Our pump and fan customers keep asking for shaft coupling halves: the jaw type, where two hubs grip a rubber spider between them. I'd like our own hub for 38 mm motor shafts, k6, with a 10 x 8 parallel key to DIN 6885-1. Buyers get the spider elsewhere. It has six straight-sided radial legs, needs 14.5 mm of room for each (I haven't confirmed that on a bought one) and sets the hub faces 21.6 mm apart. The stiffest spider is rated at 256 N m and 1 degree of misalignment. At that torque the hub needs a factor of two against yield, and at that angle metal mustn't touch metal.

The other half is often a hub already in service, 84.6 mm across, and fitters line the two up with a straightedge, so match that diameter. There's 50 mm of shaft for the hub body, and the pump builders allow 1.6 kg. It should go on by hand or with a light tap, sit wherever the fitter puts it, and stay there, using ordinary hand tools. It runs at up to 3,600 rpm, with nothing standing proud of the rim. It mustn't rust on the shelf of a damp plant room.

Plan on 20,000 a year at no more than €9 each to make. We're a small powder-metal shop: our biggest press is 350 tonnes, and I can spare one machinist on one shift for this. A 40 mm bore will probably follow, and I don't want to pay for the expensive tooling twice.

The designer's answer:

## What the spider and the shaft already settle

Six legs between two hubs means three jaws on each. Three legs drive in one direction and the other three in reverse. The open choices are the jaw shape, the body behind the jaws, the hold on the shaft and the way to make it.

The load cases are:

- **Jaw:** the leg presses square on mid-flank, with a lever of 33.8 mm about the axis. 256,000 / (3 × 33.8) = 2.5 kN per jaw, square to the flank. The flank leans 30 degrees, so half of that, 1.26 kN, pushes the jaw outward.
- **Key:** 256,000 / 19 = 13.5 kN on one side of the keyway.
- **Speed:** at 3,600 rpm the rim runs at 377 × 0.0423 = 16 m/s. Hoop stress is about 6,800 × 16² = 1.7 MPa, so speed doesn't demand a wrought material.

## Making it inside five minutes of machining

20,000 a year over 220 days is 91 a day. One machinist on a 7.5-hour shift has about 5 minutes per hub.

| Route | What happens at this size | Verdict |
|---|---|---|
| Mill from steel bar | An 85 × 64 mm slug weighs 2.85 kg, about twice the finished hub, and some 70 cm³ must be milled from between the jaws | Too much metal and machine time for €9 |
| Bought-in iron casting | Jaws need draft, so the flanks must be machined to give the legs parallel sides | Adds milling and a supplier |
| Press and sinter | Jaws, body and outer chamfers come from the die; only bore, keyway and screw hole are cut | Chosen |

A blank with a 36 mm core hole has a pressed area of π/4 × (84.6² − 36²) = 4,600 mm². At 600 MPa that takes 2.76 MN, or 282 tonnes, within the 350-tonne press.

The material is sintered steel: iron with about 2% copper and 0.5% carbon, at 6.8 g/cm³. I take its yield as about 300 MPa.

## Jaws that meet a straight-sided leg squarely

| Flank | Pocket for the leg | Verdict |
|---|---|---|
| Radial | 14.5 mm wide at mid-jaw, but only 10.4 mm at the nose and 18.6 mm at the rim | The leg jams at the nose and is loose outside |
| Parallel to the facing flank | 14.5 mm all along | Chosen |

Each flank is set 30 degrees from its jaw's centreline. The jaw becomes a blunt wedge, 10.4 mm wide at the nose and 29 mm at the rim before its upright corners are rounded to 3 mm. Its back continues the 84.6 mm cylinder.

The nose stands 23.5 mm from the axis. That leaves the punch that forms the jaw face a web of 23.5 − 18 = 5.5 mm beside the core rod. A nose further in would thin it.

Jaw height is 20 mm, leaving 1.6 mm to the other hub's face. At 1 degree the outer edge of the tip, 41.7 mm from the axis, moves 0.73 mm and leaves 0.87 mm. I allow 0.5 mm of that for a gap set short and 0.2 mm for a jaw pressed tall. A 20.6 mm jaw would give the leg slightly more contact but leave 0.27 mm, which is 0.43 mm too little for those errors. Each root has a 0.6 mm fillet, and I estimate the root stress at about 28 MPa, still to be tested.

## A solid cylinder behind the jaws

The body is 42.9 mm long. After the recess in the jaw face and the chamfers at both ends, 40.4 mm of full-diameter bore remains, more than one shaft diameter, to keep the hub from rocking. Filling the 50 mm of room would add 7.1 mm at 30 g/mm and bring the mass to 1.66 kg, over the limit.

A back stepped down to 65 mm over 25 mm of length would save 0.39 kg of powder. It would also need another punch and leave about 10 mm of wall over the keyway for a screw, against 19.9 mm. I keep the plain cylinder and accept the powder.

## Holding any position on the shaft

| Hold | Cost to us | Verdict |
|---|---|---|
| Shrink fit | No extra piece | Can't go on by hand or be moved |
| Slit clamp hub | A slit, a cross hole, a seat for the screw head and a thread | Adds several cuts to the 5 minutes |
| Taper bush | A bought bush and a machined taper | Adds a costly piece and a cut |
| Set screw onto the key | One tapped hole, one cheap screw | Chosen |

The bore is 38 H7, which on a k6 shaft ranges from 0.023 mm of clearance to 0.018 mm of interference: by hand or a light tap for most pairs, with the tightest still to be tried. The back has a 1 mm lead-in at 20 degrees.

The keyway is 10 mm wide and 3.4 mm deep, with R0.4 in the roof corners. It lies midway between two jaws. Under a jaw, its roof at 22.4 mm would come within 1.1 mm of the jaw's nose. The jaw opposite then serves to index the hub for drilling and broaching.

The screw is M10 × 16 with a cup point, at mid-length of the body. As supplied it sits 1 mm under the rim, with its point 2.9 mm clear of the keyway. It travels 3.3 mm to the key and ends 4.3 mm under the rim, with about 13 mm of full thread engaged. A 20 mm screw would end only 0.3 mm under. At 30 N m it presses with roughly 30,000 / (0.2 × 10) = 15 kN, and friction at the key and at the far side of the bore holds the hub.

## What each process asks of the shape

| Piece | Material | Process | Demands on the shape |
|---|---|---|---|
| Hub, blank | Sintered steel | Pressed jaws down, sintered | Straight walls, no undercuts, rounded corners; 0.2 mm flats beside chamfers so no punch has a feather edge |
| Hub, cut features | – | Bored; drilled, countersunk and tapped; broached | Bore and its chamfers in one chucking; keyway open at both ends |
| Hub, surface | – | Tumbled, steam-treated, oiled | Bore cut a few micrometres large, to be H7 under the oxide |
| Set screw | Alloy steel, 45H, blackened | Bought, ISO 4029 | Standard length, 5 mm hexagon key |

Steam oxide suits a porous part. A blackening bath would leave salts in the pores.

The core hole leaves 1 mm a side for boring to 38 mm. The same blank bores out to 40 mm: its 42 mm chamfer still fits inside the 43 mm recess.

## Order of assembly

1. In the shop, check the oiled bore, the thread and the jaw height (20.2 mm at most), run the screw in from outside to 1 mm under the rim, and pack with a slip that gives the gap, its lower limit and the shortest length of key allowed in the hub.
2. On the machine, fit the keys, slide on both hubs and tighten one screw.
3. Put in the spider, bring the machines together to the 21.6 mm gap, nowhere under 21.1 mm, and align.
4. Tighten the second screw.

## Check against the brief

| Target | Verdict |
|---|---|
| 38 k6 shaft, 10 x 8 key | Met: 38 H7 bore; keyway 10 mm wide, 41.4 mm from roof to far side |
| 14.5 mm per leg | Met as drawn; to be tested on a bought spider |
| Factor of 2 at 256 N m | To be tested. Mean keyway pressure is 13,500 / (3 × 42.4) = 106 MPa, a factor of 2.8, but that leaves out the peak at the roof corners and takes a key bearing along the whole keyway; under 30 mm of key, even the mean falls short of 2, so the slip must state the shortest length of key allowed in the hub, at least 30 mm |
| No metal contact at 1 degree | Met for our own jaws, within the limits set for gap and jaw: 21.1 − 20.2 − 0.73 = 0.17 mm is left at standstill. Not yet shown with the shafts' end float and heat growth, which must be worked out and the 21.1 mm limit raised to cover them, nor for the jaws of a hub already in service |
| 84.6 mm diameter | Met |
| Body within 50 mm | Met: 42.9 mm |
| 1.6 kg | Met: 1.45 kg |
| Fits by hand, stays put | Fit to be tried on the tightest pair; if that needs more than a light tap, the bore must be kept to the upper half of H7, which leaves at most 0.006 mm of interference. Hold under vibration to be tested |
| 3,600 rpm, nothing proud | Met: about 1.7 MPa; screw 4.3 mm under the rim when tight |
| No shelf rust | To be tested |
| €9 | Not costed; pressed jaws, a single bought screw and few cuts serve it. Powder, pressing, sintering, cutting, steam treatment, screw and a share of the tooling must be added up before release |
| 350-tonne press | Met on force: 282 tonnes. Check that the press has the fill depth for a blank 62.9 mm tall |
| One machinist, one shift | To be tested against 5 minutes |
| 40 mm bore without new main tooling | Met for the pressed blank; its 12 mm keyway needs another broach |

Weak spots:

- **Leg room.** If the legs prove thinner than 14.5 mm, the coupling has backlash. Measure a spider before the die is cut.
- **Gap setting.** A gap set short and a jaw pressed tall, by more than 0.87 mm together, let metal touch at 1 degree. The fitter has to keep to the 21.1 mm limit on the slip. Our press's height scatter isn't measured yet, and any jaw over 20.2 mm is scrap, so measure the scatter before the punches are ordered. A hub already in service brings jaws of its own, which may be taller and touch our face. Measure some before the slip is printed, and raise its 21.1 mm limit by whatever they stand over 20.2 mm.
- **Keyway corners.** A crack would start there, hidden by shaft and key, and a hub that splits at speed throws pieces. Before any hub is sold, samples on the shortest key allowed, their screws tightened to 30 N m, must take 2 × 256 = 512 N m without yielding, then repeated starts at rated torque, and show no crack at the corners when cut open.

design.py (build123d, millimetres) builds the pieces and their assembly, and ends with product, the parts list, where each made piece names the folder of its shop programs. Its other words: bodies: what moves as one, the first standing still; joints: a tree, each at 0 in the pose drawn; order: each copy with the way it comes from, and how far; show: about six seconds of the product at work; stands: false if it is held, hung or bolted down; mounted: what a wall, door or bench holds; comes_out: pulls right out; spins: how it spins; part_of: the larger machine; yearly: how many are made in a year; spec: the ratings, loads, sizes and flows of such a product.

FILE: design.py
"""Straight-jaw coupling hub, size 110, in sintered iron, with its set screw."""
from math import cos, radians, sin, tan

from build123d import *


# Body
HUB_D = 84.6
BODY_L = 42.9  # from the jaw face to a flat back face
RIM_CHAMFER = 0.6
RIM_ARC = 80  # degrees of chamfered rim between two jaws
LAND = 0.2  # flat beside each pressed chamfer, so that no punch has a feather edge
RING_D = 43  # shallow recess round the bore, formed by a step on the face punch
RING_DEPTH = 0.5
RING_DRAFT = 10

# Jaws, for a six-legged spider and a second hub whose face stands 21.6 away
JAWS = 3
JAW_H = 20  # the tips clear the other hub by 1.6: 0.73 for the rated 1 degree, 0.7 for a short gap and a tall jaw
FLANK_ANGLE = 90 / JAWS  # a flank lies parallel to the one facing it on the other hub
SPIDER_LEG = 14.5  # room between those two flanks
NOSE_R = 23.5  # from the axis to the jaw's nose
CORNER_R = 3
ROOT_R = 0.6
TIP_CHAMFER = 0.4

# Bore 38 H7 (ISO 286), keyway 10 JS9 for a 10 x 8 parallel key (DIN 6885-1)
BORE_D = 38
BORE_CHAMFER = 1
LEAD_L = 1  # lead-in for the shaft at the back
LEAD_ANGLE = 20
KEYWAY_W = 10
KEYWAY_DEPTH = 3.4  # the middle of the standard's 3.3 +0.2/0
KEYWAY_R = 0.4  # in the roof's corners, where a hub would crack
KEY_PROUD = 3  # the key's height above the shaft

# Set screw ISO 4029 M10 x 16, over the keyway
SCREW_D = 10
SCREW_PITCH = 1.5
SCREW_L = 16
SOCKET_AF = 5
SOCKET_DEPTH = 6
SOCKET_MOUTH_D = 6
CUP_D = 6  # cup point
CUP_DEPTH = 1.7
SCREW_SUNK = 1  # as supplied, backed off from the keyway
COUNTERSINK_D = 11

HUB_R = HUB_D / 2
HEIGHT = BODY_L + JAW_H
SCREW_Z = BODY_L / 2
LEAD_D = BORE_D + 2 * LEAD_L * tan(radians(LEAD_ANGLE))
KEYWAY_ROOF = BORE_D / 2 + KEYWAY_DEPTH
SCREW_TOP = HUB_R - SCREW_SUNK
SCREW_TRAVEL = SCREW_TOP - SCREW_L - BORE_D / 2 - KEY_PROUD
UPRIGHT = (Align.CENTER, Align.CENTER, Align.MIN)
HANGING = (Align.CENTER, Align.CENTER, Align.MAX)


def jaw_sections():
    """The jaws seen along the axis: blunt wedges whose backs continue the body's cylinder."""
    slope = tan(radians(FLANK_ANGLE))
    nose, back = (NOSE_R - SPIDER_LEG) * slope, (HUB_D - SPIDER_LEG) * slope
    with BuildSketch() as jaws:
        with PolarLocations(0, JAWS):
            Polygon((NOSE_R, -nose), (HUB_D, -back), (HUB_D, back), (NOSE_R, nose), align=None)
        Circle(HUB_R, mode=Mode.INTERSECT)
        fillet(jaws.vertices(), CORNER_R)
    return jaws.sketch


def pressed_form():
    """The hub as the die and punches shape it: axis along z, back face on z = 0."""
    with BuildPart() as form:
        # Body and jaws; the root fillets run out into the outside diameter
        Cylinder(HUB_R + 2 * ROOT_R, BODY_L, align=UPRIGHT)
        with BuildSketch(Plane.XY.offset(BODY_L)):
            add(jaw_sections())
        extrude(amount=JAW_H - TIP_CHAMFER)
        jaw_face = form.faces().filter_by(Plane.XY).sort_by(Axis.Z)[1]
        fillet(jaw_face.inner_wires().edges(), ROOT_R)
        Cylinder(HUB_R, HEIGHT, align=UPRIGHT, mode=Mode.INTERSECT)

        # Jaw tips, with a chamfer and a land
        with BuildSketch(Plane.XY.offset(HEIGHT - TIP_CHAMFER)):
            offset(jaw_sections(), -LAND)
        extrude(amount=TIP_CHAMFER, taper=45)

        # Rim chamfers with their lands: all round the back, and between the jaws
        rim = [(HUB_R, 0), (HUB_R, RIM_CHAMFER), (HUB_R - LAND, RIM_CHAMFER), (HUB_R - LAND - RIM_CHAMFER, 0)]
        with BuildSketch(Plane.XZ):
            Polygon(rim, align=None)
        revolve(axis=Axis.Z, mode=Mode.SUBTRACT)
        with BuildSketch(*[start * Plane.XZ.location for start in PolarLocations(0, JAWS, (360 / JAWS - RIM_ARC) / 2)]):
            Polygon([(r, BODY_L - z) for r, z in reversed(rim)], align=None)
        revolve(axis=Axis.Z, revolution_arc=RIM_ARC, mode=Mode.SUBTRACT)

        # Ring
        with BuildSketch(Plane.XY.offset(BODY_L)):
            Circle(RING_D / 2)
        extrude(amount=-RING_DEPTH, taper=RING_DRAFT, mode=Mode.SUBTRACT)
    return form.part


def make_hub():
    with BuildPart() as hub:
        add(pressed_form())

        # Bore, chamfered in the ring and with a lead-in at the back
        bore_r, mouth = BORE_D / 2, BODY_L - RING_DEPTH
        with BuildSketch(Plane.XZ):
            Polygon((0, 0), (LEAD_D / 2, 0), (bore_r, LEAD_L), (bore_r, mouth - BORE_CHAMFER),
                    (bore_r + BORE_CHAMFER, mouth), (0, mouth), align=None)
        revolve(axis=Axis.Z, mode=Mode.SUBTRACT)

        # Keyway, between two jaws and opposite the third
        with BuildSketch():
            RectangleRounded(KEYWAY_ROOF, KEYWAY_W, KEYWAY_R, align=(Align.MAX, Align.CENTER))
        extrude(amount=BODY_L, mode=Mode.SUBTRACT)

        # Tapped hole M10 (ISO 261) into the keyway's roof
        with Locations(Plane((-HUB_R, 0, SCREW_Z), z_dir=(-1, 0, 0))):
            CounterSinkHole(SCREW_D / 2, COUNTERSINK_D / 2, HUB_R - KEYWAY_ROOF + KEYWAY_R, counter_sink_angle=90)
    return hub.part


def make_set_screw():
    """Bought. The socket face is at the origin and the point toward -z."""
    with BuildPart() as screw:
        Cylinder(SCREW_D / 2, SCREW_L, align=HANGING)
        chamfer(screw.edges().sort_by(Axis.Z)[-1], SCREW_PITCH / 2)
        chamfer(screw.edges().sort_by(Axis.Z)[0], (SCREW_D - CUP_D) / 2)
        with BuildSketch():
            RegularPolygon(SOCKET_AF / 2, 6, major_radius=False)
        extrude(amount=-SOCKET_DEPTH, mode=Mode.SUBTRACT)
        Cone(0, SOCKET_MOUTH_D / 2, SOCKET_MOUTH_D / 2, align=HANGING, mode=Mode.SUBTRACT)
        with Locations((0, 0, -SCREW_L)):
            Cone(CUP_D / 2, 0, CUP_DEPTH, align=UPRIGHT, mode=Mode.SUBTRACT)
    return screw.part


HUB_PLACE = Location((0, BODY_L, HUB_R), (90, 0, 0))
CENTRE = [0, 0, HUB_R]
SCREW_AT = [-SCREW_TOP, BODY_L - SCREW_Z, HUB_R]

if __name__ == "__main__":
    assembly = Compound(children=[
        HUB_PLACE * make_hub(),  # Hub-1
        Location(SCREW_AT, (0, -90, 0)) * make_set_screw(),  # Set screw-1
    ])

SCREW_TURN = 360 * SCREW_TRAVEL / SCREW_PITCH  # degrees until the point meets the key
SCREW_OUT = 360 * (SCREW_L + SCREW_SUNK) / SCREW_PITCH  # degrees back until it is off its thread

# The rated torque with the stiffest spider, whose legs press square on the middles of the three driving flanks
RATED_NM = 256
CONTACT_R = (NOSE_R + HUB_R) / 2
CONTACT_T = (CONTACT_R - SPIDER_LEG) * tan(radians(FLANK_ANGLE))
CONTACT = Location((CONTACT_R, -CONTACT_T, HEIGHT - JAW_H / 2), (0, 0, -FLANK_ANGLE))  # its y points into the flank
LEVER = CONTACT_R * cos(radians(FLANK_ANGLE)) + CONTACT_T * sin(radians(FLANK_ANGLE))
JAW_FORCE = round(1000 * RATED_NM / JAWS / LEVER)

product = {
    "name": "Jaw coupling hub, size 110, 38 mm bore",
    "yearly": 20000,
    "part_of": "shaft coupling of a motor and pump",
    "stands": False,
    "mounted": ["Hub-1"],  # keyed on the motor's shaft
    "pieces": {
        # The hub is copper-bearing sintered iron with a steam oxide
        "Hub": {"folder": "hub", "material": "sintered steel", "finish": "blackened steel",
                "threads": [{"male": False, "d": SCREW_D, "pitch": SCREW_PITCH,
                             "from": [-HUB_R, 0, SCREW_Z], "to": [-KEYWAY_ROOF, 0, SCREW_Z]}]},
        "Set screw": {"bought": f"ISO4029 M{SCREW_D}x{SCREW_L} cup point set screw, 45H",
                      "material": "alloy steel 42CrMo4", "finish": "blackened steel",
                      "threads": [{"male": True, "d": SCREW_D, "pitch": SCREW_PITCH,
                                   "from": [0, 0, 0], "to": [0, 0, -SCREW_L]}]},
    },
    "bodies": {"hub": ["Hub-1"], "screw": ["Set screw-1"]},
    "joints": [
        # Inward, the range ends on the shaft's key, which isn't supplied; without it the screw runs on
        {"name": "tighten", "type": "screw", "on": "hub", "moves": "screw", "at": SCREW_AT, "axis": [1, 0, 0],
         "pitch": SCREW_PITCH, "range": [-SCREW_OUT, SCREW_TURN], "comes_out": True},
    ],
    "spins": {"axis": [0, 1, 0], "at": CENTRE},  # the whole hub turns with that shaft, which carries and drives it
    "order": [
        {"put": ["Hub-1"]},
        {"put": ["Set screw-1"], "from": [-1, 0, 0], "travel": SCREW_L + 2 * SCREW_SUNK},
    ],
    "show": [
        {"move": {"tighten": SCREW_TURN}, "seconds": 2},
        {"move": {"spin": 720}, "seconds": 4, "steady": True},
    ],
    "spec": {
        "size": [HUB_D, HEIGHT, HUB_D],
        "grams": 1450,
        "mates": [["Hub-1", f"keyed hub {BORE_D}"]],
        "loads": [{"on": "Hub-1", "newtons": JAW_FORCE, "at": list((jaw * CONTACT).position), "way": list(Plane(jaw * CONTACT).y_dir)}
                  for jaw in HUB_PLACE * PolarLocations(0, JAWS)],
    },
}
